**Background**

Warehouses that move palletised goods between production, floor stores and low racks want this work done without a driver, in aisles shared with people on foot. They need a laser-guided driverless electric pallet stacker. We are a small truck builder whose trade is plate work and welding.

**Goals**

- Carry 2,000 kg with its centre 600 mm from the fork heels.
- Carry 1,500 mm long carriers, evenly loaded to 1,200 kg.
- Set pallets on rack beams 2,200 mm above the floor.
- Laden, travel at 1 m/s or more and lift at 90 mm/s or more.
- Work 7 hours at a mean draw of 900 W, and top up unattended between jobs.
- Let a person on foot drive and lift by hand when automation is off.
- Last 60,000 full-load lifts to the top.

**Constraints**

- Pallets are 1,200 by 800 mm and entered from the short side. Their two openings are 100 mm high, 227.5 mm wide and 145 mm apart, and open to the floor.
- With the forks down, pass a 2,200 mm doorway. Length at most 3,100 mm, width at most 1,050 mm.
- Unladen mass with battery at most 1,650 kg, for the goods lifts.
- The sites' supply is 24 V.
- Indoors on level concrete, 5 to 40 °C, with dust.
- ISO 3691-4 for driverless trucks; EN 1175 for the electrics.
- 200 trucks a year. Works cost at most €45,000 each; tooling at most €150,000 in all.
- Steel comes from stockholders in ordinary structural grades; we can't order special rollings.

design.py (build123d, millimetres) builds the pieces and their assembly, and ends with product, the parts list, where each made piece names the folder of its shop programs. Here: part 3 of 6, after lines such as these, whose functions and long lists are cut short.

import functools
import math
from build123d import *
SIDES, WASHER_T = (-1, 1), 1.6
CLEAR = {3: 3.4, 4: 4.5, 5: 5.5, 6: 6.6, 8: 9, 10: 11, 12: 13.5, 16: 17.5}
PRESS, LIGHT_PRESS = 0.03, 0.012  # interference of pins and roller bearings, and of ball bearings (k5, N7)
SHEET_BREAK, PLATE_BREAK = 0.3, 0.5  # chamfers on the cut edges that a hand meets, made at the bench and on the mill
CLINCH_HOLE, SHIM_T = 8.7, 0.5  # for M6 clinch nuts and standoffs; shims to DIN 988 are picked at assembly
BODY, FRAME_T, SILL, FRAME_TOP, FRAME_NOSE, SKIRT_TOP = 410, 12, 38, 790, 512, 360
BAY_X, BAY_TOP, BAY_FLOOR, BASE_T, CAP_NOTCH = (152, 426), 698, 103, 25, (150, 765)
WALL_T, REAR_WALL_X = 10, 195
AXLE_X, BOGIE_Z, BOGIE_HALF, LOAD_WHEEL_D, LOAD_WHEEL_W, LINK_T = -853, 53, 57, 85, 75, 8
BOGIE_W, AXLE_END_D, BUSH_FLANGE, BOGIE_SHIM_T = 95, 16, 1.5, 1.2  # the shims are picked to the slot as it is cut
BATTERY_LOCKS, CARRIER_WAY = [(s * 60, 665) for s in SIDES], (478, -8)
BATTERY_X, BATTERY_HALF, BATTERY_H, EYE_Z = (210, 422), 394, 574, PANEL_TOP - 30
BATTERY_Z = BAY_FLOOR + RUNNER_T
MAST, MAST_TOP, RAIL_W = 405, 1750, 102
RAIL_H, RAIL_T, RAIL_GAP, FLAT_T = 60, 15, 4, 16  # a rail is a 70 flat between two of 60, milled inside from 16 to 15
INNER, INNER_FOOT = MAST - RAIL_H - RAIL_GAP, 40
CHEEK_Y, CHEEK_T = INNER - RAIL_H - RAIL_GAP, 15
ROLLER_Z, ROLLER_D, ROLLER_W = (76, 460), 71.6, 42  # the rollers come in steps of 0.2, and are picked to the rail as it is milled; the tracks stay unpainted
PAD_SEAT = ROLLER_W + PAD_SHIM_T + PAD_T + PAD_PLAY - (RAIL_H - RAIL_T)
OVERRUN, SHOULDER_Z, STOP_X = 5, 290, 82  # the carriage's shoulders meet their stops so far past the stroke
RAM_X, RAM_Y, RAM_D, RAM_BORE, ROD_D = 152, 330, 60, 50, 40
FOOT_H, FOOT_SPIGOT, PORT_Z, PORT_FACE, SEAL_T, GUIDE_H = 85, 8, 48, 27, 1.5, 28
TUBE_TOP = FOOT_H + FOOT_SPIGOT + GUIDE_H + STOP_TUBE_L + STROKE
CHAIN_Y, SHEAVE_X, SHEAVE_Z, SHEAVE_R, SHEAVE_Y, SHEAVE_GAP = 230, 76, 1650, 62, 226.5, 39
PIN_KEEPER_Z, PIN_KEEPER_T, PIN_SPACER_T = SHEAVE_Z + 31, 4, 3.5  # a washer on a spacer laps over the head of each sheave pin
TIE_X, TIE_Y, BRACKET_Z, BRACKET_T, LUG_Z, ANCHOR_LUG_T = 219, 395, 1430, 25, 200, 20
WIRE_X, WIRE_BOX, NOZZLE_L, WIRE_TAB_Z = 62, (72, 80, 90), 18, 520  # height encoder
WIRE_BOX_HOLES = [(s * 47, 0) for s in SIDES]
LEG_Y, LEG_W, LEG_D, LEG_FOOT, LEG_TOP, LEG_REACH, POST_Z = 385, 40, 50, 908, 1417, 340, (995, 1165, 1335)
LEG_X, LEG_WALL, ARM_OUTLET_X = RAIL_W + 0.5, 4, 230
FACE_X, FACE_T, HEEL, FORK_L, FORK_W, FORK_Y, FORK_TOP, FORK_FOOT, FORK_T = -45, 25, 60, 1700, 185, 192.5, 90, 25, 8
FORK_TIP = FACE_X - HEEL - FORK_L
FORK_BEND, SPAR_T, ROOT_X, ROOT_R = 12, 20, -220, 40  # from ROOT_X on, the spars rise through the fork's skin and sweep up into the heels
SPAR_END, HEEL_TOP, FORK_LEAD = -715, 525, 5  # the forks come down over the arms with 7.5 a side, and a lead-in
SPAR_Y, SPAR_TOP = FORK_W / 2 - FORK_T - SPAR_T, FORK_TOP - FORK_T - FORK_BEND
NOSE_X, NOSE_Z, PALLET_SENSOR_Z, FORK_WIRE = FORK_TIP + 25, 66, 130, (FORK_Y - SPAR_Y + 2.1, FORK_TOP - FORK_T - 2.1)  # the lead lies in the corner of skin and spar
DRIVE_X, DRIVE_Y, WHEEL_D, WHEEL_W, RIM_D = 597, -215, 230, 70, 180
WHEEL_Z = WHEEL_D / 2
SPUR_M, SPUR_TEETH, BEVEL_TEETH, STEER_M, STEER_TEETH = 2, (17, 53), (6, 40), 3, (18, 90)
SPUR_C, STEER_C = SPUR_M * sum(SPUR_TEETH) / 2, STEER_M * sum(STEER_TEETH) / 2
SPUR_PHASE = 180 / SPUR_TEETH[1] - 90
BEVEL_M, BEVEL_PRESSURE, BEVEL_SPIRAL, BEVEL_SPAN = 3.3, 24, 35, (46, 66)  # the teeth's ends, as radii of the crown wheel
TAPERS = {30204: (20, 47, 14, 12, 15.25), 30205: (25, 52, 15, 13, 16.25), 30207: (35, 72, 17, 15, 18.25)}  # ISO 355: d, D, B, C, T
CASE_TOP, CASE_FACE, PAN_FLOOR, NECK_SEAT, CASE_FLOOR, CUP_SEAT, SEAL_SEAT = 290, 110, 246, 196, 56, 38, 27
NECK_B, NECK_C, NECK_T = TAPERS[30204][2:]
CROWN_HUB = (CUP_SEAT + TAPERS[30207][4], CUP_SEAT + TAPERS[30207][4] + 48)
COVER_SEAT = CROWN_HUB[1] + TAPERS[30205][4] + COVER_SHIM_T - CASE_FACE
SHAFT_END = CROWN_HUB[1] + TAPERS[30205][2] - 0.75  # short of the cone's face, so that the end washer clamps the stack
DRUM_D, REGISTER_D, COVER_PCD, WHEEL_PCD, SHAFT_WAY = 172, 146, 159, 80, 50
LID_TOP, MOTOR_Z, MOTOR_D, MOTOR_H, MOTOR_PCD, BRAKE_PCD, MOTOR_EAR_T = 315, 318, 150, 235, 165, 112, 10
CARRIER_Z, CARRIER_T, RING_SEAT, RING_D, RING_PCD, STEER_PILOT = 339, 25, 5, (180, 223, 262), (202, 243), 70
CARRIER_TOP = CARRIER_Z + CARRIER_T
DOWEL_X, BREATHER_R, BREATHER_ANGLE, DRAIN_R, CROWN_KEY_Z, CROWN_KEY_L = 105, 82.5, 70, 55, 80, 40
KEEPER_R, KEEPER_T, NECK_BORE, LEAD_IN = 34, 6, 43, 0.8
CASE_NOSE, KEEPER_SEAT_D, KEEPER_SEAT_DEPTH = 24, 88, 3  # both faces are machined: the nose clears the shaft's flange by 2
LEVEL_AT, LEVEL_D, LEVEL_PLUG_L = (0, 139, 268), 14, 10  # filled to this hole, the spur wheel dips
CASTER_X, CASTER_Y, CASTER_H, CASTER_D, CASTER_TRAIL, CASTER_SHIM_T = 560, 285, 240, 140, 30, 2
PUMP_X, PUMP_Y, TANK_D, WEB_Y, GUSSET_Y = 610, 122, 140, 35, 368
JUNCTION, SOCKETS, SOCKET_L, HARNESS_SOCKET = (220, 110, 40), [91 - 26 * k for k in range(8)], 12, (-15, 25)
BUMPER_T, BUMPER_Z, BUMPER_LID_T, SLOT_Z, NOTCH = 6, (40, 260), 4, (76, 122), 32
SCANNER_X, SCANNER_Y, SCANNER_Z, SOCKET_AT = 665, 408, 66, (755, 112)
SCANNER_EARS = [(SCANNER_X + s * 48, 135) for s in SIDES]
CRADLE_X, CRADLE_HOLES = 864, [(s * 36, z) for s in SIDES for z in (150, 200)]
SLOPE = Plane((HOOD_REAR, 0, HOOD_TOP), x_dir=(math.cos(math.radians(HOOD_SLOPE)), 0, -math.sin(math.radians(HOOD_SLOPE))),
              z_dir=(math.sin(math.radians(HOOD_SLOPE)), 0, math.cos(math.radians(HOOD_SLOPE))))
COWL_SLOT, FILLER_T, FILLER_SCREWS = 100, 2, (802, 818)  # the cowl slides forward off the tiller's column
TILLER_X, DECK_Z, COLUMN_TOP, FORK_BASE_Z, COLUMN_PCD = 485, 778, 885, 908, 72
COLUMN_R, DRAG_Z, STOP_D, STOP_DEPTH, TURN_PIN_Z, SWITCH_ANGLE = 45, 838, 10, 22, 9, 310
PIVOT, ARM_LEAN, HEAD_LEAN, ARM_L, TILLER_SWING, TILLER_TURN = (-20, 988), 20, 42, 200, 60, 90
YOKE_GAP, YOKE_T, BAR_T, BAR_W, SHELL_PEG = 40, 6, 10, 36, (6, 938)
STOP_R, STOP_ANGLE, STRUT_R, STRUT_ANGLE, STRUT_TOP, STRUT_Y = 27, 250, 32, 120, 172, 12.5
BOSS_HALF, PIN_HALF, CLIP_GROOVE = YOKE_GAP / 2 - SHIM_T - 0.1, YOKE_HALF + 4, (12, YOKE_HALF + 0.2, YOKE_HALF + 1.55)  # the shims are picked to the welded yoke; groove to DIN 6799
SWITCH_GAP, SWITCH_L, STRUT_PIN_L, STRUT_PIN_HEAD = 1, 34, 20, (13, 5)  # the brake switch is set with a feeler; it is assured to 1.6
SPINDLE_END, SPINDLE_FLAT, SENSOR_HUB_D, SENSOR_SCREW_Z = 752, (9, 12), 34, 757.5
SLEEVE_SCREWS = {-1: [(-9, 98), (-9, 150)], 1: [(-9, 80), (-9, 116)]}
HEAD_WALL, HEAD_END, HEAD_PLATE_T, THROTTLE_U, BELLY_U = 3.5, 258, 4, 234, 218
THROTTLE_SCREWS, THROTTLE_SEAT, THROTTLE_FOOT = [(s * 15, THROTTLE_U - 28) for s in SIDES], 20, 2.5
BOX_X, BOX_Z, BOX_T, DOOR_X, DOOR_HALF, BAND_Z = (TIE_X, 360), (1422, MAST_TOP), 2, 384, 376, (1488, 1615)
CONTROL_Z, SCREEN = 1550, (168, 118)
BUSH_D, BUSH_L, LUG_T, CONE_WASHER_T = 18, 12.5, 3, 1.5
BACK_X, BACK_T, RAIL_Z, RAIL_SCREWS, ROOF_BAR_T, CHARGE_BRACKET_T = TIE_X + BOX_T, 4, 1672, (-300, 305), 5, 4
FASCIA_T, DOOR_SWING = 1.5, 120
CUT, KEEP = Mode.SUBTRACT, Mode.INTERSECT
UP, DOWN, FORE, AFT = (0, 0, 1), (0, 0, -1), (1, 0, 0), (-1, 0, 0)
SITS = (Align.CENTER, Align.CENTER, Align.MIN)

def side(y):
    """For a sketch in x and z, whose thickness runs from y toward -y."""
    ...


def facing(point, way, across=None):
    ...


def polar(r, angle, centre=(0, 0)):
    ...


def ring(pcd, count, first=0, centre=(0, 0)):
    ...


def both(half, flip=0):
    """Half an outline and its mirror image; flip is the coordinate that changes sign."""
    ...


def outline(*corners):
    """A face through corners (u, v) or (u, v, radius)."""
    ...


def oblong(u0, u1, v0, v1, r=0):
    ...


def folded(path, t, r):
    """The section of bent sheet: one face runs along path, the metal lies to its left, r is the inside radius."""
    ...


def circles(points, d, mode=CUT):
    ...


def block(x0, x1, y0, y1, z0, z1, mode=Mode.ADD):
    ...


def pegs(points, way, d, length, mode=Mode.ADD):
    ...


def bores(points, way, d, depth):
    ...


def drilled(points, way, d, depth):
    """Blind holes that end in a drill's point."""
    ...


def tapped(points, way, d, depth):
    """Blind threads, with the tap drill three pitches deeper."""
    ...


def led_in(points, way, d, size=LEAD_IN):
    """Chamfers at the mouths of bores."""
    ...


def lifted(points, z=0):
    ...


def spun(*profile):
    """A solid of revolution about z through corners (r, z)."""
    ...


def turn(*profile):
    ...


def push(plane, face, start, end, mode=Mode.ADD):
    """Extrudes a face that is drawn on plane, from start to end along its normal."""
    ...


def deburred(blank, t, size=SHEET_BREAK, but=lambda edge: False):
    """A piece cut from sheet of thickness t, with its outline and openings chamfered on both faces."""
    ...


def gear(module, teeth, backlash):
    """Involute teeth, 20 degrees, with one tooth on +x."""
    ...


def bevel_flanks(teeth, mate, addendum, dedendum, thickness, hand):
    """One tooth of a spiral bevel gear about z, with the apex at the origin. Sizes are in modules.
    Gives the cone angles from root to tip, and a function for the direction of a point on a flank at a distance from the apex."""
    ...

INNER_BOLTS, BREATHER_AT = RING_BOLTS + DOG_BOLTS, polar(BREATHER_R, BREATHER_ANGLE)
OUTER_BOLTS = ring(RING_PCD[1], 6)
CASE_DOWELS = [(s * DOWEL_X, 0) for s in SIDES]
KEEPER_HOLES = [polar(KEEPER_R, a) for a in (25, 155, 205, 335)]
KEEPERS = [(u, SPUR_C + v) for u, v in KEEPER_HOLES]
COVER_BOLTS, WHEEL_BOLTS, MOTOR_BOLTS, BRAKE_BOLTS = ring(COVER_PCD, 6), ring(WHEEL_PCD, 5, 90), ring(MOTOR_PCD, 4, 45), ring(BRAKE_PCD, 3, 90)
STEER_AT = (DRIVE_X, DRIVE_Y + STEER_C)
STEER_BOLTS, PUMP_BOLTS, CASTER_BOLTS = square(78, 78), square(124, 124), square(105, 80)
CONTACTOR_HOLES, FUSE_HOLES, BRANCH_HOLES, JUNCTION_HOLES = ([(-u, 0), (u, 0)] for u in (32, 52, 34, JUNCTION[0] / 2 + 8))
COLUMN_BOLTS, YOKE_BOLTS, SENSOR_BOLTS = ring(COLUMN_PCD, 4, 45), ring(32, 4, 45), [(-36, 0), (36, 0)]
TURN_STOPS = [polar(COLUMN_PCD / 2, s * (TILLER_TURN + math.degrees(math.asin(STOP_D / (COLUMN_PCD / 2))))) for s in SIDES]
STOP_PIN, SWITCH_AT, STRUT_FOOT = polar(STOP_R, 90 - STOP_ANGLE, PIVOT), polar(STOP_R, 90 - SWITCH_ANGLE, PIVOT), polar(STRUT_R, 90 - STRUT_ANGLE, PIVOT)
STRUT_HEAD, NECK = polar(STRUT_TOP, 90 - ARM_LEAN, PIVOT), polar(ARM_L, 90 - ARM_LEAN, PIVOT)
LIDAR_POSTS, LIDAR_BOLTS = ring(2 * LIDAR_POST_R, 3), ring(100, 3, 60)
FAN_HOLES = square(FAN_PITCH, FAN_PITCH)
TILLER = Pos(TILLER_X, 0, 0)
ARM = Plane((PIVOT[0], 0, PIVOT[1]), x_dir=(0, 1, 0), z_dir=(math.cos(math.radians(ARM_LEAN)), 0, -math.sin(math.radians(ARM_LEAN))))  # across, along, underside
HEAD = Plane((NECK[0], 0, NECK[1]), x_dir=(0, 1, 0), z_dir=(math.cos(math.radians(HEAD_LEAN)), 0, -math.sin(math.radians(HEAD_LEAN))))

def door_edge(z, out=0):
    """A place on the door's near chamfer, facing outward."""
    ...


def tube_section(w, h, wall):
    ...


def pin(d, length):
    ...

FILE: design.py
# ---------------------------------------------------------------- carriage

def carriage_plate_blank():
    """Notched like the inside of the forks; beside each notch two lugs reach down behind the spars and the flanks."""
    lug = [(FORK_W / 2 + 20, SILL), (FORK_W / 2 + 6, FORK_FOOT), (SPAR_Y + FORK_LEAD, FORK_FOOT), (SPAR_Y, FORK_FOOT + FORK_LEAD), (SPAR_Y, FORK_TOP - FORK_T)]
    with BuildPart() as p:
        with BuildSketch():
            add(outline(*both([*[(FORK_Y - y, z) for y, z in both(lug)], (398, SILL), (398, 172), (380, 192), (315, 192, 20), (315, 600, 25)])))
            add(oblong(-85, 85, 200, 500, 30), mode=CUT)
            circles([(0, PALLET_SENSOR_Z)], 18)
        extrude(amount=FACE_T)
    return p.part


def make_carriage_plate():
    welded = lambda edge: abs(edge.center().Y - FORK_TOP + FORK_T) < 1
    return deburred(carriage_plate_blank(), FACE_T, PLATE_BREAK, but=welded)


def carriage_cheek_blank():
    with BuildPart() as p:
        with BuildSketch():
            add(outline((FACE_X + FACE_T, INNER_FOOT), (RAIL_W - 4, INNER_FOOT, 25), (RAIL_W - 4, SHOULDER_Z), (STOP_X - 4, SHOULDER_Z, 3), (STOP_X - 4, 510, 25), (FACE_X + FACE_T, 560)))
            circles([(RAIL_W / 2, z) for z in ROLLER_Z], 25)
        extrude(amount=CHEEK_T)
    return p.part


def make_carriage_cheek():
    return deburred(carriage_cheek_blank(), CHEEK_T)


def make_anchor_lug():
    with BuildPart() as p:
        with BuildSketch():
            add(outline((FACE_X + FACE_T, CHAIN_Y - 45), (42, CHAIN_Y - 22, 15), (42, CHEEK_Y - CHEEK_T), (FACE_X + FACE_T, CHEEK_Y - CHEEK_T)))
            circles([(SHEAVE_X - SHEAVE_R, CHAIN_Y)], CLEAR[16])
        extrude(amount=ANCHOR_LUG_T)
    return p.part


def make_wire_tab():
    """Takes the clip of the height encoder's wire."""
    with BuildPart() as p:
        with BuildSketch():
            add(outline(*both([(FACE_X + FACE_T, 30), (WIRE_X + 14, 12, 8)], 1)))
            circles([(WIRE_X + 5, 0)], 8)
        extrude(amount=BUMPER_T)
    return p.part


def fork_blank():
    half = FORK_W / 2
    with BuildPart() as p:
        push(Plane.YZ, folded([(half, FORK_FOOT), (half, FORK_TOP), (-half, FORK_TOP), (-half, FORK_FOOT)], FORK_T, FORK_BEND), FORK_TIP, FACE_X)
        push(Plane.XZ, outline((FORK_TIP, 0), (FORK_TIP + 230, 0), (FORK_TIP + 230, FORK_FOOT), (FORK_TIP, FORK_FOOT + 16)), -half, half, CUT)
        fillet(p.edges().group_by(Axis.X)[0].group_by(Axis.Z)[0], 2)
        push(Plane.XY, oblong(AXLE_X - 98, AXLE_X + 98, -43, 43, 12), 70, FORK_TOP, CUT)
        for s in SIDES:
            block(ROOT_X, FACE_X, s * SPAR_Y, s * half, SPAR_TOP, FORK_TOP, CUT)  # for the spar's heel
    return p.part


def make_fork():
    return deburred(fork_blank(), FORK_T, but=lambda edge: edge.center().X > ROOT_X - 1 and edge.center().Z > SPAR_TOP - 1)  # the notches and the tongue between them are welded


def spar_blank():
    with BuildPart() as p:
        with BuildSketch():
            add(outline((FACE_X, FORK_FOOT), (FACE_X, HEEL_TOP), (FACE_X - 15, HEEL_TOP), (FACE_X - HEEL, HEEL_TOP - 70, 40), (FACE_X - HEEL, FORK_TOP, ROOT_R), (ROOT_X, FORK_TOP), (ROOT_X, SPAR_TOP),
                        (-420, SPAR_TOP), (SPAR_END, FORK_FOOT + 15), (SPAR_END, FORK_FOOT)))
        extrude(amount=SPAR_T)
    return p.part


def make_fork_spar():
    """Spar and heel in one plate, welded along the inside of the fork's flank. The rated load gives 215 MPa in the heel's radius, where no seam lies, and 140 at the seams."""
    with BuildPart() as p:
        add(spar_blank())
        chamfer(p.edges().group_by(Axis.Y)[0].filter_by(Axis.X), FORK_LEAD)  # inside the lead-in, outside the groove for the flank's seam
        add(deburred(spar_blank(), SPAR_T), mode=KEEP)
    return p.part


def make_fork_nose():
    top, half = FORK_TOP - FORK_T, FORK_W / 2 - FORK_T
    with BuildPart() as p:
        with BuildSketch():
            add(outline(*both([(half, 44), (half, top - FORK_BEND - 1), (half - FORK_BEND - 1, top)])))
            circles([(0, NOSE_Z)], 18)
        extrude(amount=FORK_T)
    return p.part



AXLE = Plane((0, 0, WHEEL_Z), x_dir=(1, 0, 0), z_dir=(0, 1, 0))  # z is the wheel's axis; a sketch's y points down
# The cover's register and the seats of the bearing and the seal: diameter, mouth, floor, lead-in
WHEEL_BORES = [(REGISTER_D, CASE_FACE, CASE_FACE - 9, 1.2), (72 - PRESS, CASE_FLOOR, CUP_SEAT, LEAD_IN), (62, CUP_SEAT, SEAL_SEAT, LEAD_IN)]


def case_casting(stock=0):
    """The gear case's outside, with stock on the two large faces that are machined. Its cast faces slope away from the parting, x = 0."""
    with BuildPart() as flange:
        pegs([(0, 0, CASE_TOP + stock)], DOWN, 274, 30)
        push(Plane.XZ, outline((0, 270), (140, 274), (140, 300), (-140, 300), (-140, 274)), -140, 140, KEEP)
    with BuildPart() as p:
        add(AXLE * spun((0, CASE_NOSE), (46, CASE_NOSE), (49, 39, 3), (DRUM_D / 2, 42, 5), (DRUM_D / 2, CASE_FACE + stock), (0, CASE_FACE + stock)))
        with BuildSketch(Plane.XY.offset(160)):
            with Locations((0, SPUR_C)):
                Ellipse(56, 30)
        extrude(amount=80)
        add(Pos(0, SPUR_C) * spun((0, 230), (67, 236, 6), (67, 280), (0, 280)))
        turn((0, 235), (36, 237, 5), (36, 280), (0, 280))
        add(facing(LEVEL_AT, (0, -1, 0)) * spun((0, -0.5), (LEVEL_D, 0), (LEVEL_D, 20), (0, 20)))
        add(flange.part)
    return p.part


def case_rooms(extra=0):
    """The two cored chambers; extra runs them on into their prints."""
    with BuildPart() as drum:
        add(AXLE * spun((0, CASE_FLOOR), (70, CASE_FLOOR, 5), (70, CASE_FACE + extra), (0, CASE_FACE + extra)))
    with BuildPart() as pan:
        for y, r in ((SPUR_C, 58), (0, 27)):
            add(Pos(0, y) * spun((0, PAN_FLOOR + KEEPER_SEAT_DEPTH), (r, PAN_FLOOR + KEEPER_SEAT_DEPTH, 3), (r, CASE_TOP + extra), (0, CASE_TOP + extra)))
    return drum.part, pan.part


def make_gear_case():
    on_axle = lambda points, y: [AXLE.from_local_coords((u, v, y)) for u, v in points]
    with BuildPart() as p:
        add(case_casting())
        add(list(case_rooms()), mode=CUT)
        for d, mouth, floor, lead in WHEEL_BORES:
            bores([(0, mouth, WHEEL_Z)], (0, -1, 0), d, mouth - floor)
            led_in([(0, mouth, WHEEL_Z)], (0, -1, 0), d, lead)
        bores([(0, CASE_FACE, WHEEL_Z)], (0, -1, 0), SHAFT_WAY, CASE_FACE)
        tapped(on_axle(COVER_BOLTS, CASE_FACE), (0, -1, 0), 6, 13)
        bores([(0, SPUR_C, CASE_TOP)], DOWN, 47 - PRESS, CASE_TOP - NECK_SEAT - NECK_T + NECK_C)
        bores([(0, SPUR_C, PAN_FLOOR)], UP, KEEPER_SEAT_D, KEEPER_SEAT_DEPTH)
        led_in([(0, SPUR_C, PAN_FLOOR)], DOWN, 47 - PRESS)
        bores([(0, SPUR_C, CASE_TOP)], DOWN, NECK_BORE, CASE_TOP - 178)
        tapped(lifted(KEEPERS, PAN_FLOOR), DOWN, 6, 12)
        bores(lifted(INNER_BOLTS, CASE_TOP), DOWN, 10, 22)
        bores(lifted(CASE_DOWELS, CASE_TOP), DOWN, 7.98, 22)
        bores([Vector(LEVEL_AT) + Vector(0, 1, 0)], (0, -1, 0), LEVEL_D, 15)  # filler and level hole, M14 x 1.5
    return p.part


def make_case_cover():
    """z = 0 is the face that seats on the case."""
    r, seat = REGISTER_D / 2 - 0.03, (52 - PRESS) / 2
    with BuildPart() as p:
        turn((0, 30), (34, 30), (36, 28), (40, 9), (DRUM_D / 2 - 1, 9), (DRUM_D / 2, 8), (DRUM_D / 2, 0), (r, 0), (r, -2), (r - 2, -2), (r - 2, -5.5), (r, -5.5), (r, -7), (r - 1, -8),
             (27, -8), (seat, -7), (seat, COVER_SEAT), (22, COVER_SEAT), (22, 24), (0, 24))
        bores(lifted(COVER_BOLTS), UP, CLEAR[6], 9)
        bores([(0, DRAIN_R, 9)], DOWN, 10, 17)
    return p.part


def make_wheel_shaft():
    """Along z, from the middle of the wheel."""
    near, far = (35 + PRESS) / 2, (25 + PRESS) / 2
    shoulder, hub, end = CROWN_HUB[0] - TAPERS[30207][2], CROWN_HUB[0] - 0.75, CROWN_HUB[1] - 0.75
    with BuildPart() as p:
        turn((0, -4), (19, -4), (19.97, -3), (19.97, 8), (54, 8), (54, 22), (22.5, 22), (22.5, shoulder - 3), (21.5, shoulder), (near, shoulder), (near, hub - 1), (16.5, hub),
             (14.98, hub), (14.98, end - 1), (14, end), (far, end), (far, SHAFT_END - 1), (11.5, SHAFT_END), (0, SHAFT_END))
        bores(lifted(WHEEL_BOLTS, 8), UP, 12, 14)
        tapped([(0, 0, SHAFT_END)], DOWN, 10, 20)
        for angle in (0, 180):  # two keyways to DIN 6885
            add(Rot(0, 0, angle) * Pos(11, 0, CROWN_KEY_Z) * parallel_key(8, 7, CROWN_KEY_L), mode=CUT)
    return p.part

def keyed_gear(module, teeth, width, bore, key, hub=None):
    """key: width, and depth from the axis, to DIN 6885; hub: diameter and length under the teeth."""
    with BuildPart() as p:
        extrude(gear(module, teeth, 0.06 * module), amount=width, dir=UP)
        if hub:
            pegs([(0, 0, 0)], DOWN, *hub)
        bores([(0, 0, -50)], UP, bore, 100)
        led_in([(0, 0, -hub[1] if hub else 0)], UP, bore)
        led_in([(0, 0, width)], DOWN, bore)
        block(0, key[1], -key[0] / 2, key[0] / 2, -50, 50, CUT)
    return p.part


def make_motor_pinion():
    return keyed_gear(SPUR_M, SPUR_TEETH[0], 22, 16, (5, 10.3))


def make_spur_wheel():
    return keyed_gear(SPUR_M, SPUR_TEETH[1], 20, 20, (6, 12.8), (32, 12))


def make_steering_pinion():
    return keyed_gear(STEER_M, STEER_TEETH[0], 25, 20, (6, 12.8))


def make_steering_gear():
    """Also the lid of the gear case and the seat of the traction motor; both faces go together with flange sealant."""
    width = LID_TOP - CASE_TOP
    with BuildPart() as p:
        extrude(gear(STEER_M, STEER_TEETH[1], 0.06 * STEER_M), amount=width, dir=UP)
        pegs([(0, 0, width)], UP, RING_D[0] - 0.06, MOTOR_Z - LID_TOP)
        add(spun((0, 0), (41, 0), (40, 1), (40, 30), (0, 30)), mode=CUT)
        led_in([(0, 0, MOTOR_Z - CASE_TOP)], DOWN, 80)
        bores(lifted(INNER_BOLTS), UP, CLEAR[10], width)
        bores(lifted(CASE_DOWELS), UP, 8.03, width)
        tapped(lifted(MOTOR_BOLTS, MOTOR_Z - CASE_TOP), DOWN, 8, 18)
        bores([(*BREATHER_AT, 0)], UP, 7, 30)
        bores([(*BREATHER_AT, MOTOR_Z - CASE_TOP)], DOWN, 8, 12)
    return p.part


def sleeve(bore, d, length):
    with BuildPart() as p:
        turn((bore / 2, 0), (d / 2, 0), (d / 2, length), (bore / 2, length))
    return p.part


def make_outer_spacer():
    return sleeve(40, 46.8, PAN_FLOOR - NECK_SEAT - 2 * NECK_T)


def make_inner_spacer():
    """Lapped at assembly, to set the preload of the pinion's bearings."""
    return sleeve(20.2, 27, PAN_FLOOR - NECK_SEAT - 2 * NECK_B)


def make_bearing_keeper():
    """Takes the pinion's thrust; z = 0 is its seat in the pan. Its spigot is faced at assembly, to nip the upper cup by 0.05."""
    r, drop = 23.4, NECK_C - NECK_T
    with BuildPart() as p:
        turn((NECK_BORE / 2, drop), (r, drop), (r, 0), (KEEPER_R + 8, 0), (KEEPER_R + 8, KEEPER_T), (NECK_BORE / 2, KEEPER_T))
        bores(lifted(KEEPER_HOLES), UP, CLEAR[6], KEEPER_T)
    return p.part


# ---------------------------------------------------------------- tiller, drawn about its upright axis

def make_tiller_column():
    height, seat, r = COLUMN_TOP - FRAME_TOP, (52 - LIGHT_PRESS) / 2, COLUMN_R
    with BuildPart() as p:
        turn((26.5, 0), (r - 1, 0), (r, 1), (r, height - 1), (r - 1, height), (26.5, height), (seat, height - 0.5), (seat, height - 15), (23, height - 15), (23, 15), (seat, 15), (seat, 0.5))
        bores(lifted(COLUMN_BOLTS), UP, CLEAR[6], 40)
        bores(lifted(COLUMN_BOLTS, height), DOWN, 11, height - 35)
        bores(lifted(TURN_STOPS, height), DOWN, STOP_D - PRESS, STOP_DEPTH + 0.5)
        drilled(lifted(TURN_STOPS, height), DOWN, STOP_D - 0.3, STOP_DEPTH + 1.5)
        bores([(r, 0, DRAG_Z - FRAME_TOP)], AFT, 10, r)
        tapped([(-r, 0, z - FRAME_TOP) for z in FILLER_SCREWS], FORE, 5, 12)
    return p.part


def make_tiller_spindle():
    """Hollow, for the tiller's two leads and their M8 plugs; z = 0 is the shoulder on the upper bearing. Thread M24 x 1.5."""
    low, top, seat, end = FRAME_TOP - COLUMN_TOP, FORK_BASE_Z - COLUMN_TOP, (25 + LIGHT_PRESS) / 2, SPINDLE_END - COLUMN_TOP
    with BuildPart() as p:
        turn((7, end), (9.48, end), (9.98, end + 0.5), (9.98, low - 11), (11, low - 11), (12, low - 10), (12, low - 2), (10.8, low - 2), (10.8, low + 1), (12, low + 1), (seat, low + 1.5),
             (seat, 0), (16, 0), (16, 1), (23, 1), (23, top), (7, top))
        tapped(lifted(YOKE_BOLTS, top), DOWN, 6, 12)
        bores([(23, 0, TURN_PIN_Z)], AFT, STOP_D - PRESS, 20)
        block(SPINDLE_FLAT[0], 12, -10, 10, end, end + SPINDLE_FLAT[1], CUT)  # drives the angle sensor
    return p.part


def make_yoke_base():
    with BuildPart() as p:
        with BuildSketch():
            add(oblong(-32, 32, -34, 34, 12))
            circles([(0, 0)], 14)
            circles(YOKE_BOLTS, CLEAR[6])
        extrude(amount=WALL_T)
    return p.part


def make_yoke_cheek():
    foot = FORK_BASE_Z + WALL_T
    with BuildPart() as p:
        with BuildSketch():
            add(outline((-26, foot), (22, foot), (22, PIVOT[1] + 28, 28), (PIVOT[0] - 40, PIVOT[1] + 28, 28), (PIVOT[0] - 40, PIVOT[1] - 24, 15)))
            circles([PIVOT], 16)
            circles([STOP_PIN], STOP_D - PRESS)
            circles([SWITCH_AT], 8)
            circles([STRUT_FOOT], 10)
            circles([SHELL_PEG], 8.2)
        extrude(amount=YOKE_T)
    return p.part


def make_tiller_bar():
    """Drawn about the pivot, with the arm along y; the ends of the curved slot are its two stops, and its spine runs on into the head.
    The brake switch finds no metal at either end of the swing: a hole when the arm is up, the slot when it is down."""
    with BuildPart() as p:
        with BuildSketch():
            Circle(41)
            add(oblong(-BAR_W / 2, BAR_W / 2, 0, ARM_L + 38, 3))
            add(Pos(0, ARM_L) * Rot(0, 0, ARM_LEAN - HEAD_LEAN) * outline((-HEAD_PLATE_T / 2, 20), (-HEAD_PLATE_T / 2, 135), (-14, 135, 4), (-28, 20)))
            first = 90 - STOP_ANGLE + ARM_LEAN
            SlotArc(Edge.make_three_point_arc(*[polar(STOP_R, first + a) for a in (0.4, TILLER_SWING / 2, TILLER_SWING - 0.4)]), STOP_D + 0.4, mode=CUT)
            circles([polar(STOP_R, 90 - SWITCH_ANGLE + ARM_LEAN)], 12)
            circles([(0, 0)], 26.2)
            circles([(0, STRUT_TOP)] + SLEEVE_SCREWS[-1] + SLEEVE_SCREWS[1], 6)
        extrude(amount=BAR_T)
    return p.part


def make_tiller_boss():
    return sleeve(20 - PRESS, 26, 2 * BOSS_HALF)


def make_pivot_pin():
    """Kept in by a clip outside each cheek; its ends carry the foot shells."""
    length, (floor, near, far) = 2 * PIN_HALF, CLIP_GROOVE
    with BuildPart() as p:
        add(pin(15.96, length))
        for z in (PIN_HALF - far, PIN_HALF + near):
            add(Pos(0, 0, z) * sleeve(floor, 18, far - near), mode=CUT)
        tapped([(0, 0, 0)], UP, 6, 13)
        tapped([(0, 0, length)], DOWN, 6, 13)
    return p.part


def make_strut_pin():
    """Screwed through the cheek from outside, with thread lock, into the gas spring's eye; z = 0 is under its head. Thread M10 x 1."""
    flats, high = STRUT_PIN_HEAD
    with BuildPart() as p:
        turn((0, -STRUT_PIN_L), (3, -STRUT_PIN_L), (4, 1 - STRUT_PIN_L), (4, -YOKE_T), (4.5, -YOKE_T), (5, 0.5 - YOKE_T), (5, -1.5), (4.3, -1.5), (4.3, 0), (0, 0))
        hexagon(flats, 0, high)
    return p.part


# ---------------------------------------------------------------- standard parts and bought units

HEADS = {"ISO4762": {3: (5.5, 3), 4: (7, 4), 5: (8.5, 5), 6: (10, 6), 8: (13, 8), 10: (16, 10), 12: (18, 12)},
         "ISO7380": {3: (5.7, 1.65), 4: (7.6, 2.2), 5: (9.5, 2.75), 6: (10.5, 3.3), 8: (14, 4.4), 10: (17.5, 5.5)},
         "ISO4017": {8: (13, 5.3), 10: (16, 6.4), 12: (18, 7.5)}, "TAPPING": {3.5: (6.6, 2.9), 4.2: (8, 3.1)}}
KEY_SIZE = {3: 2, 4: 2.5, 5: 3, 6: 4, 8: 5, 10: 6, 12: 8}


def hexagon(flats, z0, z1, mode=Mode.ADD):
    push(Plane.XY, outline(*ring(flats / math.cos(math.pi / 6), 6)), z0, z1, mode)


@functools.cache
def standard(name):
    """A screw, pin, nut, clip or standoff by its catalogue name."""
    kind, size = name.split()
    d, length, *_ = (*(float(v) for v in size.lstrip("M").split("x")), 0)
    with BuildPart() as p:
        if kind == "ISO2338":
            Cylinder(d / 2, length, align=SITS)
        elif kind == "STANDOFF":
            add(sleeve(d, {3: 4.2, 6: 8.7}[d], length))
        elif kind == "CLINCH":
            turn((d / 2, -0.9), (CLINCH_HOLE / 2, -0.9), (CLINCH_HOLE / 2, 0), (5.5, 0), (5.5, 4), (d / 2, 4))
        elif kind == "DIN6799":
            add(sleeve(d, 23, 1.3))
            block(0, d, -5.1, 5.1, 0, 1.3, CUT)
        elif kind == "ORING":
            Torus((d + length) / 2, length / 2)
        elif kind == "ISO4032":
            hexagon({6: 10, 16: 24}[d], 0, {6: 5.2, 16: 14.8}[d])
            bores([(0, 0, 0)], UP, d, 15)
        else:
            pegs([(0, 0, 0)], DOWN, d, length)
            across, high = HEADS.get(kind, {}).get(d, (0, 0))
            if kind == "ISO10642":
                turn((0, 0), (1.12 * d, 0), (d / 2, -0.62 * d), (0, -0.62 * d))
            elif kind == "ISO4017":
                hexagon(across, 0, high)
            elif kind == "ISO4762":
                pegs([(0, 0, 0)], UP, across, high)
            elif across:
                turn((0, 0), (across / 2, 0), (across / 2, 0.25 * high), (0.38 * across, 0.8 * high), (0.27 * across, high), (0, high))
            if kind not in ("ISO4017", "TAPPING"):
                hexagon(KEY_SIZE[d] * (0.8 if kind == "ISO4026" else 1), high - 0.4 * d, high + 1, CUT)
    return p.part


def solid_of(*profile):
    with BuildPart() as p:
        turn(*profile)
    return p.part


def dowel(length):
    return solid_of((0, 0), (STOP_D / 2 - 0.4, 0), (STOP_D / 2, 1.5), (STOP_D / 2, length - 0.5), (STOP_D / 2 - 0.5, length), (0, length))


def grommet(bore, hole, wall):
    """Its flange lies on z = 0, and its lip has snapped out behind the wall."""
    r = hole / 2
    return solid_of((bore / 2, -wall - 2), (r, -wall - 2), (r + 0.8, -wall), (r, -wall), (r, 0), (r + 2.5, 0), (r + 2.5, 2), (bore / 2, 2))


def inner_ring(bore, d, width):
    return sleeve(bore, bore + 0.32 * (d - bore), width)


def outer_ring(bore, d, width):
    """With its rolling elements, which lie back from both faces."""
    r, land = (bore + 0.32 * (d - bore)) / 2 + 0.03, d / 2 - 0.15 * (d - bore)
    return solid_of((r, 1), (land, 1), (land, 0), (d / 2, 0), (d / 2, width), (land, width), (land, width - 1), (r, width - 1))


def taper_ring(number, cup):
    """The cup, or the cone with its rollers; z = 0 is the cone's back face."""
    bore, d, b, c, t = TAPERS[number]
    race, rib = lambda z: d / 2 - 2.2 - (z - t + c) * math.tan(math.radians(14)), bore / 2 + 0.2 * (d - bore)
    if cup:
        return solid_of((race(t - c), t - c), (d / 2, t - c), (d / 2, t), (race(t), t))
    return solid_of((bore / 2, 0), (rib, 0), (rib, 1), (race(t - c) - 0.03, 1), (race(t - c) - 0.03, t - c), (race(b - 0.5) - 0.03, b - 0.5), (bore / 2 + 3, b - 0.5), (bore / 2 + 3, b), (bore / 2, b))


def parallel_key(width, height, length):
    """DIN 6885 A; it lies along z and stands up from x = 0."""
    with BuildPart() as p:
        with BuildSketch(Plane.YZ):
            SlotOverall(length, width, rotation=90)
        extrude(amount=height)
    return p.part


def key_seat(floor, z, width, length):
    add(Pos(floor, 0, z) * parallel_key(width, 10, length), mode=CUT)


def make_traction_motor():
    with BuildPart() as p:
        r = MOTOR_D / 2
        turn((10.3, -8), (39.2, -8), (39.97, -7), (39.97, 0), (r, 0), (r, 28), (r - 6, 28), *[c for z in range(40, 190, 20) for c in ((r - 6, z), (r, z), (r, z + 10), (r - 6, z + 10))],
             (r - 6, MOTOR_H - 30), (r, MOTOR_H - 30), (r, MOTOR_H), (10.3, MOTOR_H),
             (10.3, 205), (44.4, 205), (44.4, 35), (10.3, 35))
        block(-38, 38, 60, 104, 165, 215)
        pegs([(x, 92, 215) for x in (-24, 0, 24)], UP, 10, 10)
        with BuildSketch():
            for angle in (45, 135):
                SlotCenterToCenter(MOTOR_PCD, 13.6, rotation=angle)
            Circle(r - 5, mode=CUT)
            circles(MOTOR_BOLTS, CLEAR[8])
        extrude(amount=MOTOR_EAR_T)
        bores(lifted(BRAKE_BOLTS, MOTOR_H), DOWN, 6, 14)
    return p.part


def make_traction_rotor():
    with BuildPart() as p:
        turn((0, 257.5), (7.3, 257.5), (7.99, 258.2), (7.99, 279), (10, 279), (10, MOTOR_Z + 50), (44, MOTOR_Z + 50), (44, MOTOR_Z + 190), (10, MOTOR_Z + 190), (10, MOTOR_Z + MOTOR_H + 22), (0, MOTOR_Z + MOTOR_H + 22))
        key_seat(5, 268, 5, 16)
        key_seat(6.5, MOTOR_Z + MOTOR_H + 11, 6, 20)
        bores([(0, 0, 257.5)], UP, 6, 14)
    return p.part


def make_brake():
    with BuildPart() as p:
        turn((49, 0), (63, 0), (63, 45), (60, 48), (15, 48), (15, 22.5), (49, 22.5))
        bores(lifted(BRAKE_BOLTS), UP, CLEAR[6], 50)
    return p.part


def make_brake_disc():
    with BuildPart() as p:
        turn((10, 2), (48.7, 2), (48.7, 12), (16, 12), (16, 22), (10, 22))
        block(0, 12.8, -3, 3, 0, 22, CUT)
    return p.part


def make_bevel_pinion():
    count = BEVEL_TEETH[0]
    angles, way = bevel_flanks(*BEVEL_TEETH, 1.2, 0.45, 2.06, -1)
    low, high, shoulder = BEVEL_SPAN[0] - 1, BEVEL_SPAN[1] + 2, NECK_SEAT - SHIM_T
    sections = []
    for z in (low + (high - low) * k / 10 for k in range(11)):
        at = lambda g, flank, k: (way(g, flank, z / math.cos(g)) * (z / math.cos(g))).rotate(Axis.Z, 90 - SPUR_PHASE + 360 * k / count) + Vector(0, 0, WHEEL_Z)
        sections.append(Face(Wire([edge for k in range(count) for edge in (
            Edge.make_spline([at(g, -1, k) for g in angles]), Edge.make_line(at(angles[-1], -1, k), at(angles[-1], 1, k)),
            Edge.make_spline([at(g, 1, k) for g in reversed(angles)]), Edge.make_line(at(angles[0], 1, k), at(angles[0], -1, k + 1)))])))
    with BuildPart() as p:
        add(Solid.make_loft([face.outer_wire() for face in sections]))
        turn((0, WHEEL_Z + high - 0.5), (15, WHEEL_Z + high - 0.5), (15, shoulder - 2), (13.5, shoulder), (10, shoulder), (10, PAN_FLOOR), (9.99, PAN_FLOOR), (9.99, 276.3), (9.3, 277), (8, 277), (8, 288), (0, 288))
        key_seat(6.5, 263, 6, 20)
    return p.part


def make_crown_wheel():
    count, (inside, outside), foot = BEVEL_TEETH[1], BEVEL_SPAN, CROWN_HUB[0] + SHIM_T
    angles, way = bevel_flanks(*BEVEL_TEETH[::-1], 0.25, 1.6, 0.96, 1)
    root = lambda r: SPUR_C + r / math.tan(angles[0]) - 0.4
    sections = []
    for r in (inside + 1.5 + (outside - inside - 2.5) * k / 4 for k in range(5)):
        normal = way(math.pi / 2, 0, r)

        def at(g, flank):
            distance = r
            for _ in range(4):
                distance = r / way(g, flank, distance).dot(normal)
            return way(g, flank, distance) * (r / way(g, flank, distance).dot(normal)) + Vector(0, 0, SPUR_C)

        sections.append(Wire.make_polygon([at(angles[0], -1), at(angles[-1], -1), at(angles[-1], 1), at(angles[0], 1)]))
    with BuildPart() as p:
        turn((15.5, foot), (23, foot), (23, 88), (44, 88), (inside, root(inside)), (outside, root(outside)), (outside, 98), (17, 98), (17, CROWN_HUB[1]), (15, CROWN_HUB[1]), (15, foot + 0.5))
        with PolarLocations(0, count, 180 / count - 90):
            add(Solid.make_loft(sections))
        block(-18.3, 18.3, -4, 4, 50, 110, CUT)
    return p.part


def make_slewing_inner():
    with BuildPart() as p:
        add(sleeve(RING_D[0], RING_D[1] - 0.6, 25))
        bores(lifted(INNER_BOLTS), UP, CLEAR[10], 25)
    return p.part


def make_slewing_outer():
    with BuildPart() as p:
        add(sleeve(RING_D[1], RING_D[2] - 0.06, 25))
        bores(lifted(OUTER_BOLTS), UP, 10, 25)
    return p.part


def make_steering_motor():
    with BuildPart() as p:
        turn((12.8, -16), (STEER_PILOT / 2 - 1, -16), (STEER_PILOT / 2 - 0.03, -15), (STEER_PILOT / 2 - 0.03, 0), (42, 0), (42, 110), (39, 112), (39, 250), (30, 252), (30, 285), (0, 285), (0, 40), (12.8, 40))
        push(Plane.XY, oblong(-48, 48, -48, 48, 8), 0, 10)
        bores([(0, 0, -16)], UP, 25.6, 56)
        block(-58, -30, -15, 15, 205, 245)
        bores(lifted(STEER_BOLTS), UP, CLEAR[8], 10)
    return p.part


def make_steering_output():
    with BuildPart() as p:
        turn((0, 291.5), (9.3, 291.5), (9.99, 292.2), (9.99, 316), (12.5, 316), (12.5, CARRIER_TOP + 39.7), (0, CARRIER_TOP + 39.7))
        key_seat(6.5, 304, 6, 20)
        bores([(0, 0, 291.5)], UP, 8, 18)
    return p.part


def make_wheel_hub():
    r, half = RIM_D / 2, WHEEL_W / 2
    with BuildPart() as p:
        turn((20, -4), (78, -4), (80, -6), (80, -half), (r, -half), (r, half), (80, half), (80, 10), (78, 8), (20.5, 8), (20, 7.5))
        bores(lifted(WHEEL_BOLTS, -4), UP, CLEAR[12], 12)
    return p.part


def make_drive_tyre():
    r, half = WHEEL_D / 2, WHEEL_W / 2
    return solid_of((RIM_D / 2, -half), (r, -half, 6), (r, half, 6), (RIM_D / 2, half))


def make_load_wheel():
    r, half = LOAD_WHEEL_D / 2, LOAD_WHEEL_W / 2
    return solid_of((14.5, 1 - half), (23.5, 1 - half), (23.5, -half), (r, -half, 3), (r, half, 3), (23.5, half), (23.5, half - 1), (14.5, half - 1))


def make_caster_plate():
    with BuildPart() as p:
        push(Plane.XY, oblong(-67, 67, -55, 55, 10), CASTER_H - 6, CASTER_H)
        turn((0, 160), (12, 160), (12, 172), (42, 172), (42, 182), (36, 182), (36, 194), (45, 194), (45, CASTER_H - 6), (0, CASTER_H - 6))
        bores(lifted(CASTER_BOLTS, CASTER_H), DOWN, CLEAR[10], 6)
    return p.part


def make_caster_fork():
    z = CASTER_D / 2
    with BuildPart() as p:
        turn((12.3, 156), (42, 156), (42, 171.7), (12.3, 171.7))
        for s in SIDES:
            push(Plane.XZ, outline((-30, 160), (-CASTER_TRAIL - 20, z - 18, 16), (-CASTER_TRAIL + 16, z - 18, 16), (30, 160)), *sorted((s * 28, s * 34)))
        pegs([(-CASTER_TRAIL, -34, z)], (0, 1, 0), 20, 68)
    return p.part


def make_caster_wheel():
    return solid_of((10.3, -27), (CASTER_D / 2, -27, 6), (CASTER_D / 2, 27, 6), (10.3, 27))


def make_pump_pack():
    """Motor above, valve block in the middle, tank below the carrier; the tank holds 4 l, and the rams take 3.1."""
    with BuildPart() as p:
        turn((0, -305), (60, -305, 12), (60, -212), (TANK_D / 2, -202), (TANK_D / 2, 0), (0, 0))
        push(Plane.XY, oblong(-74, 74, -74, 74, 10), 0, 12)
        block(-50, 50, -50, 50, 12, 80)
        turn((0, 80), (57, 80), (57, 270), (50, 285), (0, 285))
        pegs([(-22, 0, 285), (22, 0, 285)], UP, 10, 16)
        pegs([(50, 0, 46)], FORE, 36, 45)
        pegs([(x, 50, 46) for x in (-24, 24)], (0, 1, 0), 22, 14)
        bores(lifted(PUMP_BOLTS), UP, CLEAR[8], 12)
    return p.part


def make_battery():
    """Twelve cells to IEC 60254-2, 198 x 65 and 535 over their links, in a steel tray with a pulling eye in each end."""
    half, floor, wall, pitch = (BATTERY_X[1] - BATTERY_X[0]) / 2, 5, 4, 65
    cells, lids = [(k - 5.5) * pitch for k in range(12)], floor + 515
    with BuildPart() as p:
        block(-half, half, -BATTERY_HALF, BATTERY_HALF, 0, BATTERY_H)
        chamfer(p.edges().group_by(Axis.Z)[0].filter_by(Axis.X), floor)
        block(5 - half, half - 5, wall - BATTERY_HALF, BATTERY_HALF - wall, lids - 8, BATTERY_H, CUT)
        for k, y in enumerate(cells):
            block(-99, 99, y - 31, y + 31, lids - 8, lids)
            if k:
                block((-1) ** k * 58, (-1) ** k * 82, y - pitch - 10, y + 10, lids, lids + 20)
        pegs([(0, y, lids) for y in cells], UP, 32, 14)
        pegs([(70, y, lids) for y in (cells[0], cells[-1])], UP, 24, 30)
        bores([(-half, y, z - BATTERY_Z) for y, z in BATTERY_LOCKS], FORE, 14, 5)
        for s in SIDES:
            bores([(sum(BAY_X) / 2 - sum(BATTERY_X) / 2, s * BATTERY_HALF, EYE_Z - BATTERY_Z)], (0, -s, 0), 25, wall)
    return p.part


def device(base, body, holes, d, studs=(), base_t=5):
    """A cased unit on a mounting flange: base (w, h), body (w, h, depth), with terminal studs on its face."""
    with BuildPart() as p:
        push(Plane.XY, oblong(-base[0] / 2, base[0] / 2, -base[1] / 2, base[1] / 2, 4), 0, base_t)
        push(Plane.XY, oblong(-body[0] / 2, body[0] / 2, -body[1] / 2, body[1] / 2, 5), base_t, body[2])
        if studs:
            pegs(lifted(studs, body[2]), UP, 12, 10)
        bores(lifted(holes), UP, CLEAR[d], base_t)
    return p.part


def rail_device(width, depth):
    """Clips on 35 mm rail to EN 60715, which runs along x."""
    with BuildPart() as p:
        push(Plane.YZ, outline(*both([(50, 2), (50, depth - 25), (36, depth - 25), (36, depth, 3)])), -width / 2, width / 2)
        block(-width, width, -17.5, 17.5, 0, 7.5, CUT)
    return p.part


def make_din_rail():
    with BuildPart() as p:
        push(Plane.YZ, outline(*both([(13.5, 0), (13.5, 6.5), (17.5, 6.5), (17.5, 7.5), (12.5, 7.5), (12.5, 1)])), RAIL_SCREWS[0] - 20, RAIL_SCREWS[1] + 20)
        bores([(y, 0, 0) for y in RAIL_SCREWS], UP, CLEAR[4], 1)
    return p.part


def barrel(head, d=22, length=22):
    """A panel device: head is its profile in front of the panel."""
    return solid_of((0, -length), (d / 2, -length), (d / 2, 0), *head)


def hex_barrel(flats, high, d, length, nose=None, bore=0):
    with BuildPart() as p:
        pegs([(0, 0, 0)], DOWN, d, length)
        hexagon(flats, 0, high)
        if nose:
            turn((0, high), (nose[0] / 2, high), (nose[0] / 2, high + nose[1], 2), (0, high + nose[1]))
        if bore:
            bores([(0, 0, -length)], UP, bore, 100)
    return p.part


def lock_nut(d, flats, high):
    with BuildPart() as p:
        hexagon(flats, 0, high)
        bores([(0, 0, 0)], UP, d, high)
    return p.part


def make_screen():
    w, h = SCREEN[0] / 2, SCREEN[1] / 2
    with BuildPart() as p:
        push(Plane.XY, oblong(-w, w, -h, h, 3), 0, 4)
        push(Plane.XY, oblong(6.5 - w, w - 6.5, 6.5 - h, h - 6.5, 2), -30, 0)
        block(8 - w, w - 8, 8 - h, h - 8, 3, 4, CUT)
        bores([(s * (w - 18), 0, -30) for s in SIDES], UP, 4, 10)
    return p.part


def brick(w, h, t):
    with BuildPart() as p:
        Box(w, h, t, align=SITS)
    return p.part


def make_screen_clamp():
    with BuildPart() as p:
        block(-8, 17, -15, 15, -33, -30)
        block(13, 17, -15, 15, -30, -BOX_T)
        bores([(0, 0, -33)], UP, CLEAR[4], 3)
    return p.part


def make_fan():
    with BuildPart() as p:
        push(Plane.XY, oblong(-40, 40, -40, 40, 4), 0, 25)
        bores([(0, 0, 0)], UP, 76, 25)
        pegs([(0, 0, 1)], UP, 32, 22)
        for k in range(7):
            with Locations(Rot(0, 0, 360 * k / 7) * Pos(27, 0, 12) * Rot(35, 0, 0)):
                Box(23, 17, 1.2)
        bores(lifted(FAN_HOLES), UP, 4, 25)
    return p.part


def make_fan_grille():
    with BuildPart() as p:
        with BuildSketch():
            add(oblong(-42, 42, -42, 42, 5))
            for r in (37, 28, 19):
                Circle(r, mode=CUT)
                Circle(r - 6)
            for angle in (45, 135):
                Rectangle(84, 3, rotation=angle)
            circles(FAN_HOLES, CLEAR[4])
        extrude(amount=8)
    return p.part


HINGE_PIN = (BOX_X[1] + 3, -MAST - 9)


def make_hinge_foot():
    with BuildPart() as p:
        block(BOX_X[1] - 22, BOX_X[1], -MAST - 9, -MAST, -22, 0)
        pegs([(*HINGE_PIN, -22)], UP, 14, 22)
        pegs([(*HINGE_PIN, 0)], UP, 6, 14)
        with Locations(Pos(*HINGE_PIN) * Rot(0, 0, -DOOR_SWING) * Pos(-Vector(*HINGE_PIN)) * door_edge(-11, FASCIA_T) * Pos(-10, 0)):
            Box(13, 22, 9, align=SITS)  # the ear that ends the door's swing
        bores([(BOX_X[1] - 12, -MAST, -11)], (0, -1, 0), 5, 7.5)
    return p.part


def make_hinge_leaf():
    with BuildPart() as p:
        with Locations(door_edge(11)):
            Box(20, 22, 9, align=SITS)
        pegs([(*HINGE_PIN, 0)], UP, 14, 22)
        bores([(*HINGE_PIN, 0)], UP, 6.1, 16)
        bores([door_edge(11).position], door_edge(0).z_axis.direction, 5, 7.5)
    return p.part


def make_lidar():
    with BuildPart() as p:
        turn((0, 0), (61, 0), (61, 24), (56, 26), (56, 78), (54, 78), (54, 81), (56, 81), (52, 96, 8), (23.3, 100), (23.3, 80), (0, 80))
        with Locations((0, 0, 24)), PolarLocations(56, 12):
            Box(4, 4, 52, align=SITS)
        pegs([(*polar(50, 20), 16)], (*polar(1, 20), 0), 18, 42)
        bores(lifted(LIDAR_BOLTS), UP, 6, 12)
    return p.part


def make_lidar_head():
    return solid_of((0, 80.3), (23, 80.3), (23, 128), (50, 128), (50, 142, 4), (0, 148))


def make_side_scanner():
    """Hangs upside down by two ears; +y is outward."""
    with BuildPart() as p:
        push(Plane.XY, outline((-30, -30, 4), (30, -30, 4), (30, 30, 26), (-30, 30, 26)), 40, 86)
        block(-56, 56, BODY - BUMPER_T - SCANNER_Y - 3, BODY - BUMPER_T - SCANNER_Y, 59, 79)
        bores([(x - SCANNER_X, -10, z - SCANNER_Z) for x, z in SCANNER_EARS], (0, 1, 0), CLEAR[5], 10)
    return p.part


def make_front_scanner():
    with BuildPart() as p:
        push(Plane.XY, outline((0, -51, 4), (105, -51, 45), (105, 51, 45), (0, 51, 4)), 124, 216)
        bores([(0, y, z) for y, z in CRADLE_HOLES], FORE, 5, 10)
    return p.part


def make_height_encoder():
    """Its flange lies on z = 0; the wire leaves by the nozzle."""
    with BuildPart() as p:
        add(device((112, WIRE_BOX[1]), WIRE_BOX, WIRE_BOX_HOLES, 6))
        pegs([(0, 0, WIRE_BOX[2])], UP, 14, NOZZLE_L)
    return p.part


def make_chain_anchor():
    with BuildPart() as p:
        pegs([(0, 0, 24)], DOWN, 16, 66)
        push(Plane.XZ, outline((-10, 24), (10, 24), (10, 58, 9), (-10, 58, 9)), -11.5, 11.5)
        for s in SIDES:
            block(-11, 11, s * 2.4, s * 7.6, 36, 60, CUT)
    return p.part


def pipe_plug(d, length):
    """DIN 906."""
    with BuildPart() as p:
        pegs([(0, 0, 0)], DOWN, d, length)
        hexagon(d / 2, -0.6 * length, 0, CUT)
    return p.part


def make_cable_lug():
    with BuildPart() as p:
        push(Plane.XY, oblong(-11, 22, -11, 11, 5), -LUG_T, 0)
        pegs([(20, 0, -10)], FORE, 19, 38)
        bores([(0, 0, 0)], DOWN, 6.4, LUG_T)
    return p.part


def make_angle_sensor():
    with BuildPart() as p:
        Cylinder(30, 16, align=SITS)
        push(Plane.XY, oblong(-43, 43, -8, 8, 4), 0, 4)
        bores([(0, 0, 0)], UP, SENSOR_HUB_D + 0.6, 16)
        bores(lifted(SENSOR_BOLTS), UP, CLEAR[4], 4)
    return p.part


def make_angle_sensor_hub():
    """Carries the magnet ring; its bore has the spindle's flat, and a set screw takes up the play."""
    foot = SPINDLE_END + 1
    with BuildPart() as p:
        add(Pos(0, 0, foot) * sleeve(20, SENSOR_HUB_D, DECK_Z - 0.5 - foot))
        block(SPINDLE_FLAT[0] + 0.03, 12, -6, 6, foot, foot + SPINDLE_FLAT[1] - 2)
        bores([(SENSOR_HUB_D / 2, 0, SENSOR_SCREW_Z)], AFT, 4, 10)
    return p.part


def make_gas_spring():
    """From eye to eye along z."""
    length = math.dist(STRUT_FOOT, STRUT_HEAD)
    with BuildPart() as p:
        turn((0, 5), (3, 5), (3, 72), (6.5, 72), (6.5, length - 12), (3, length - 12), (3, length - 5), (0, length - 5))
        pegs([(0, -7, z) for z in (0, length)], (0, 1, 0), 15, 14)
        bores([(0, -7, z) for z in (0, length)], (0, 1, 0), 8.1, 14)
    return p.part


def make_throttle():
    with BuildPart() as p:
        block(-20, 20, THROTTLE_U - 16, THROTTLE_U + 13, -15, THROTTLE_SEAT)
        block(-20, 20, THROTTLE_U - 33, THROTTLE_U - 16, THROTTLE_SEAT - THROTTLE_FOOT, THROTTLE_SEAT)
        bores([(-20, THROTTLE_U, 0)], FORE, 10.4, 40)
        bores(lifted(THROTTLE_SCREWS, THROTTLE_SEAT), DOWN, 4, THROTTLE_FOOT)
    return p.part


def make_throttle_shaft():
    with BuildPart() as p:
        pegs([(-45, THROTTLE_U, 0)], FORE, 10, 90)
        block(-55, 55, THROTTLE_U - 3.5, THROTTLE_U + 3.5, -3.5, 3.5)
        for s in SIDES:
            bores([(s * 55, THROTTLE_U, 0)], (-s, 0, 0), 3, 12)
    return p.part


def make_lift_rocker():
    with BuildPart() as p:
        turn((0, -16), (8, -16), (8, 0), (11, 0), (11, 3), (0, 3))
        push(Plane.YZ, outline(*both([(0, 6), (9, 10, 1.5), (9, 3)])[:-1]), -6, 6)
    return p.part


def make_junction_box():
    """Eight sockets in its top, eight in its floor, and the harness's in its face."""
    with BuildPart() as p:
        add(device((JUNCTION[0] + 32, JUNCTION[1]), JUNCTION, JUNCTION_HOLES, 6))
        for s in SIDES:
            pegs([(u, s * JUNCTION[1] / 2, JUNCTION[2] / 2) for u in SOCKETS], (0, s, 0), 15, SOCKET_L)
        pegs([(*HARNESS_SOCKET, JUNCTION[2])], UP, 27, 20)
    return p.part


def make_tube_cap():
    with BuildPart() as p:
        push(Plane.XY, oblong(-LEG_W / 2, LEG_W / 2, -LEG_D / 2, LEG_D / 2, 2 * LEG_WALL), 0, 5)
        fillet(p.edges().group_by(Axis.Z)[-1], 2)
        push(Plane.XY, tube_section(LEG_W - 2 * LEG_WALL, LEG_D - 2 * LEG_WALL, LEG_WALL / 2), -14, 0)
    return p.part


def make_star_knob():
    """The battery lid comes off by hand, for the plug."""
    with BuildPart() as p:
        turn((0, -16), (3, -16), (3, 0), (7, 0), (7, 10), (16, 12), (16, 20, 3), (0, 20))
        bores(lifted(ring(36, 6), 9), UP, 10, 12)
    return p.part


# ---------------------------------------------------------------- where each copy stands

def at_each(points, way=UP, on=Pos()):
    return [on * facing(p, way) for p in points]


def flanks(y, t):
    """A plate of thickness t on each side, with its outer face at y."""
    return [side(t - y), side(y)]


def outward(points, y, lean=1):
    """On both sides of the truck at (x, z), with z pointing out (or in, with lean -1)."""
    return [facing((x, s * y, z), (0, s * lean, 0), FORE) for s in SIDES for x, z in points]


def each(frames, *steps):
    return [frame * step for frame in frames for step in steps]


def up(z):
    return Pos(0, 0, z)


FLIP, HERE = Rot(180, 0, 0), [Pos()]

DRIVE, ON_SLOPE, ON_ARM, ON_HEAD = Pos(DRIVE_X, DRIVE_Y, 0), Location(SLOPE), TILLER * Location(ARM), TILLER * Location(HEAD)
ON_AXLE, NECK_SHAFT, ROTOR, STEER_SHAFT = DRIVE * Location(AXLE), DRIVE * Pos(0, SPUR_C, 0) * Rot(0, 0, SPUR_PHASE), DRIVE * Rot(0, 0, 90), Pos(*STEER_AT) * Rot(0, 0, -90)
WHEEL_TAPER, COVER_TAPER, NECK_TAPERS = [ON_AXLE * up(CROWN_HUB[0]) * FLIP], [ON_AXLE * up(CROWN_HUB[1])], each([NECK_SHAFT], up(NECK_SEAT), up(PAN_FLOOR) * FLIP)
OUTER_RAILS, INNER_RAILS = ([Pos(0, -y, 0), Pos(RAIL_W, y, 0) * Rot(0, 0, 180)] for y in (MAST, INNER))
RAMS = [Pos(RAM_X, s * RAM_Y, BAY_FLOOR) * Rot(0, 0, -90 * s) for s in SIDES]
GLANDS, PLUNGERS = each(RAMS, up(TUBE_TOP)), each(RAMS, up(FOOT_H + FOOT_SPIGOT))
STUBS = outward([(RAIL_W / 2, z) for z in ROLLER_Z], INNER) + outward([(RAIL_W / 2, z) for z in ROLLER_Z], CHEEK_Y)
SHEAVES = [facing((SHEAVE_X, s * SHEAVE_Y, SHEAVE_Z), (0, -s, 0)) for s in SIDES]
PIN_KEEPERS = outward([(SHEAVE_X, PIN_KEEPER_Z)], SHEAVE_Y - SHEAVE_GAP / 2 - WALL_T, -1)
ANCHORS = [Pos(x, s * CHAIN_Y, z) for x, z in ((SHEAVE_X + SHEAVE_R, BRACKET_Z + BRACKET_T), (SHEAVE_X - SHEAVE_R, LUG_Z + ANCHOR_LUG_T)) for s in SIDES]
LOAD_WHEELS = [facing((AXLE_X + t * BOGIE_HALF, s * FORK_Y, LOAD_WHEEL_D / 2), (0, 1, 0)) for s in SIDES for t in SIDES]
LINKS = [side(s * FORK_Y + y) * Pos(AXLE_X, BOGIE_Z) for s in SIDES for y in (LINK_T - BOGIE_W / 2, BOGIE_W / 2)]
BOGIE_BUSHES = [facing((AXLE_X, s * FORK_Y + t * BOGIE_W / 2, BOGIE_Z), (0, t, 0)) for s in SIDES for t in SIDES]
SPARS = [side(s * FORK_Y + y) for s in SIDES for y in (-SPAR_Y, SPAR_Y + SPAR_T)]
PAD_FLOORS = each(STUBS, up(RAIL_GAP + ROLLER_W - PAD_SEAT))
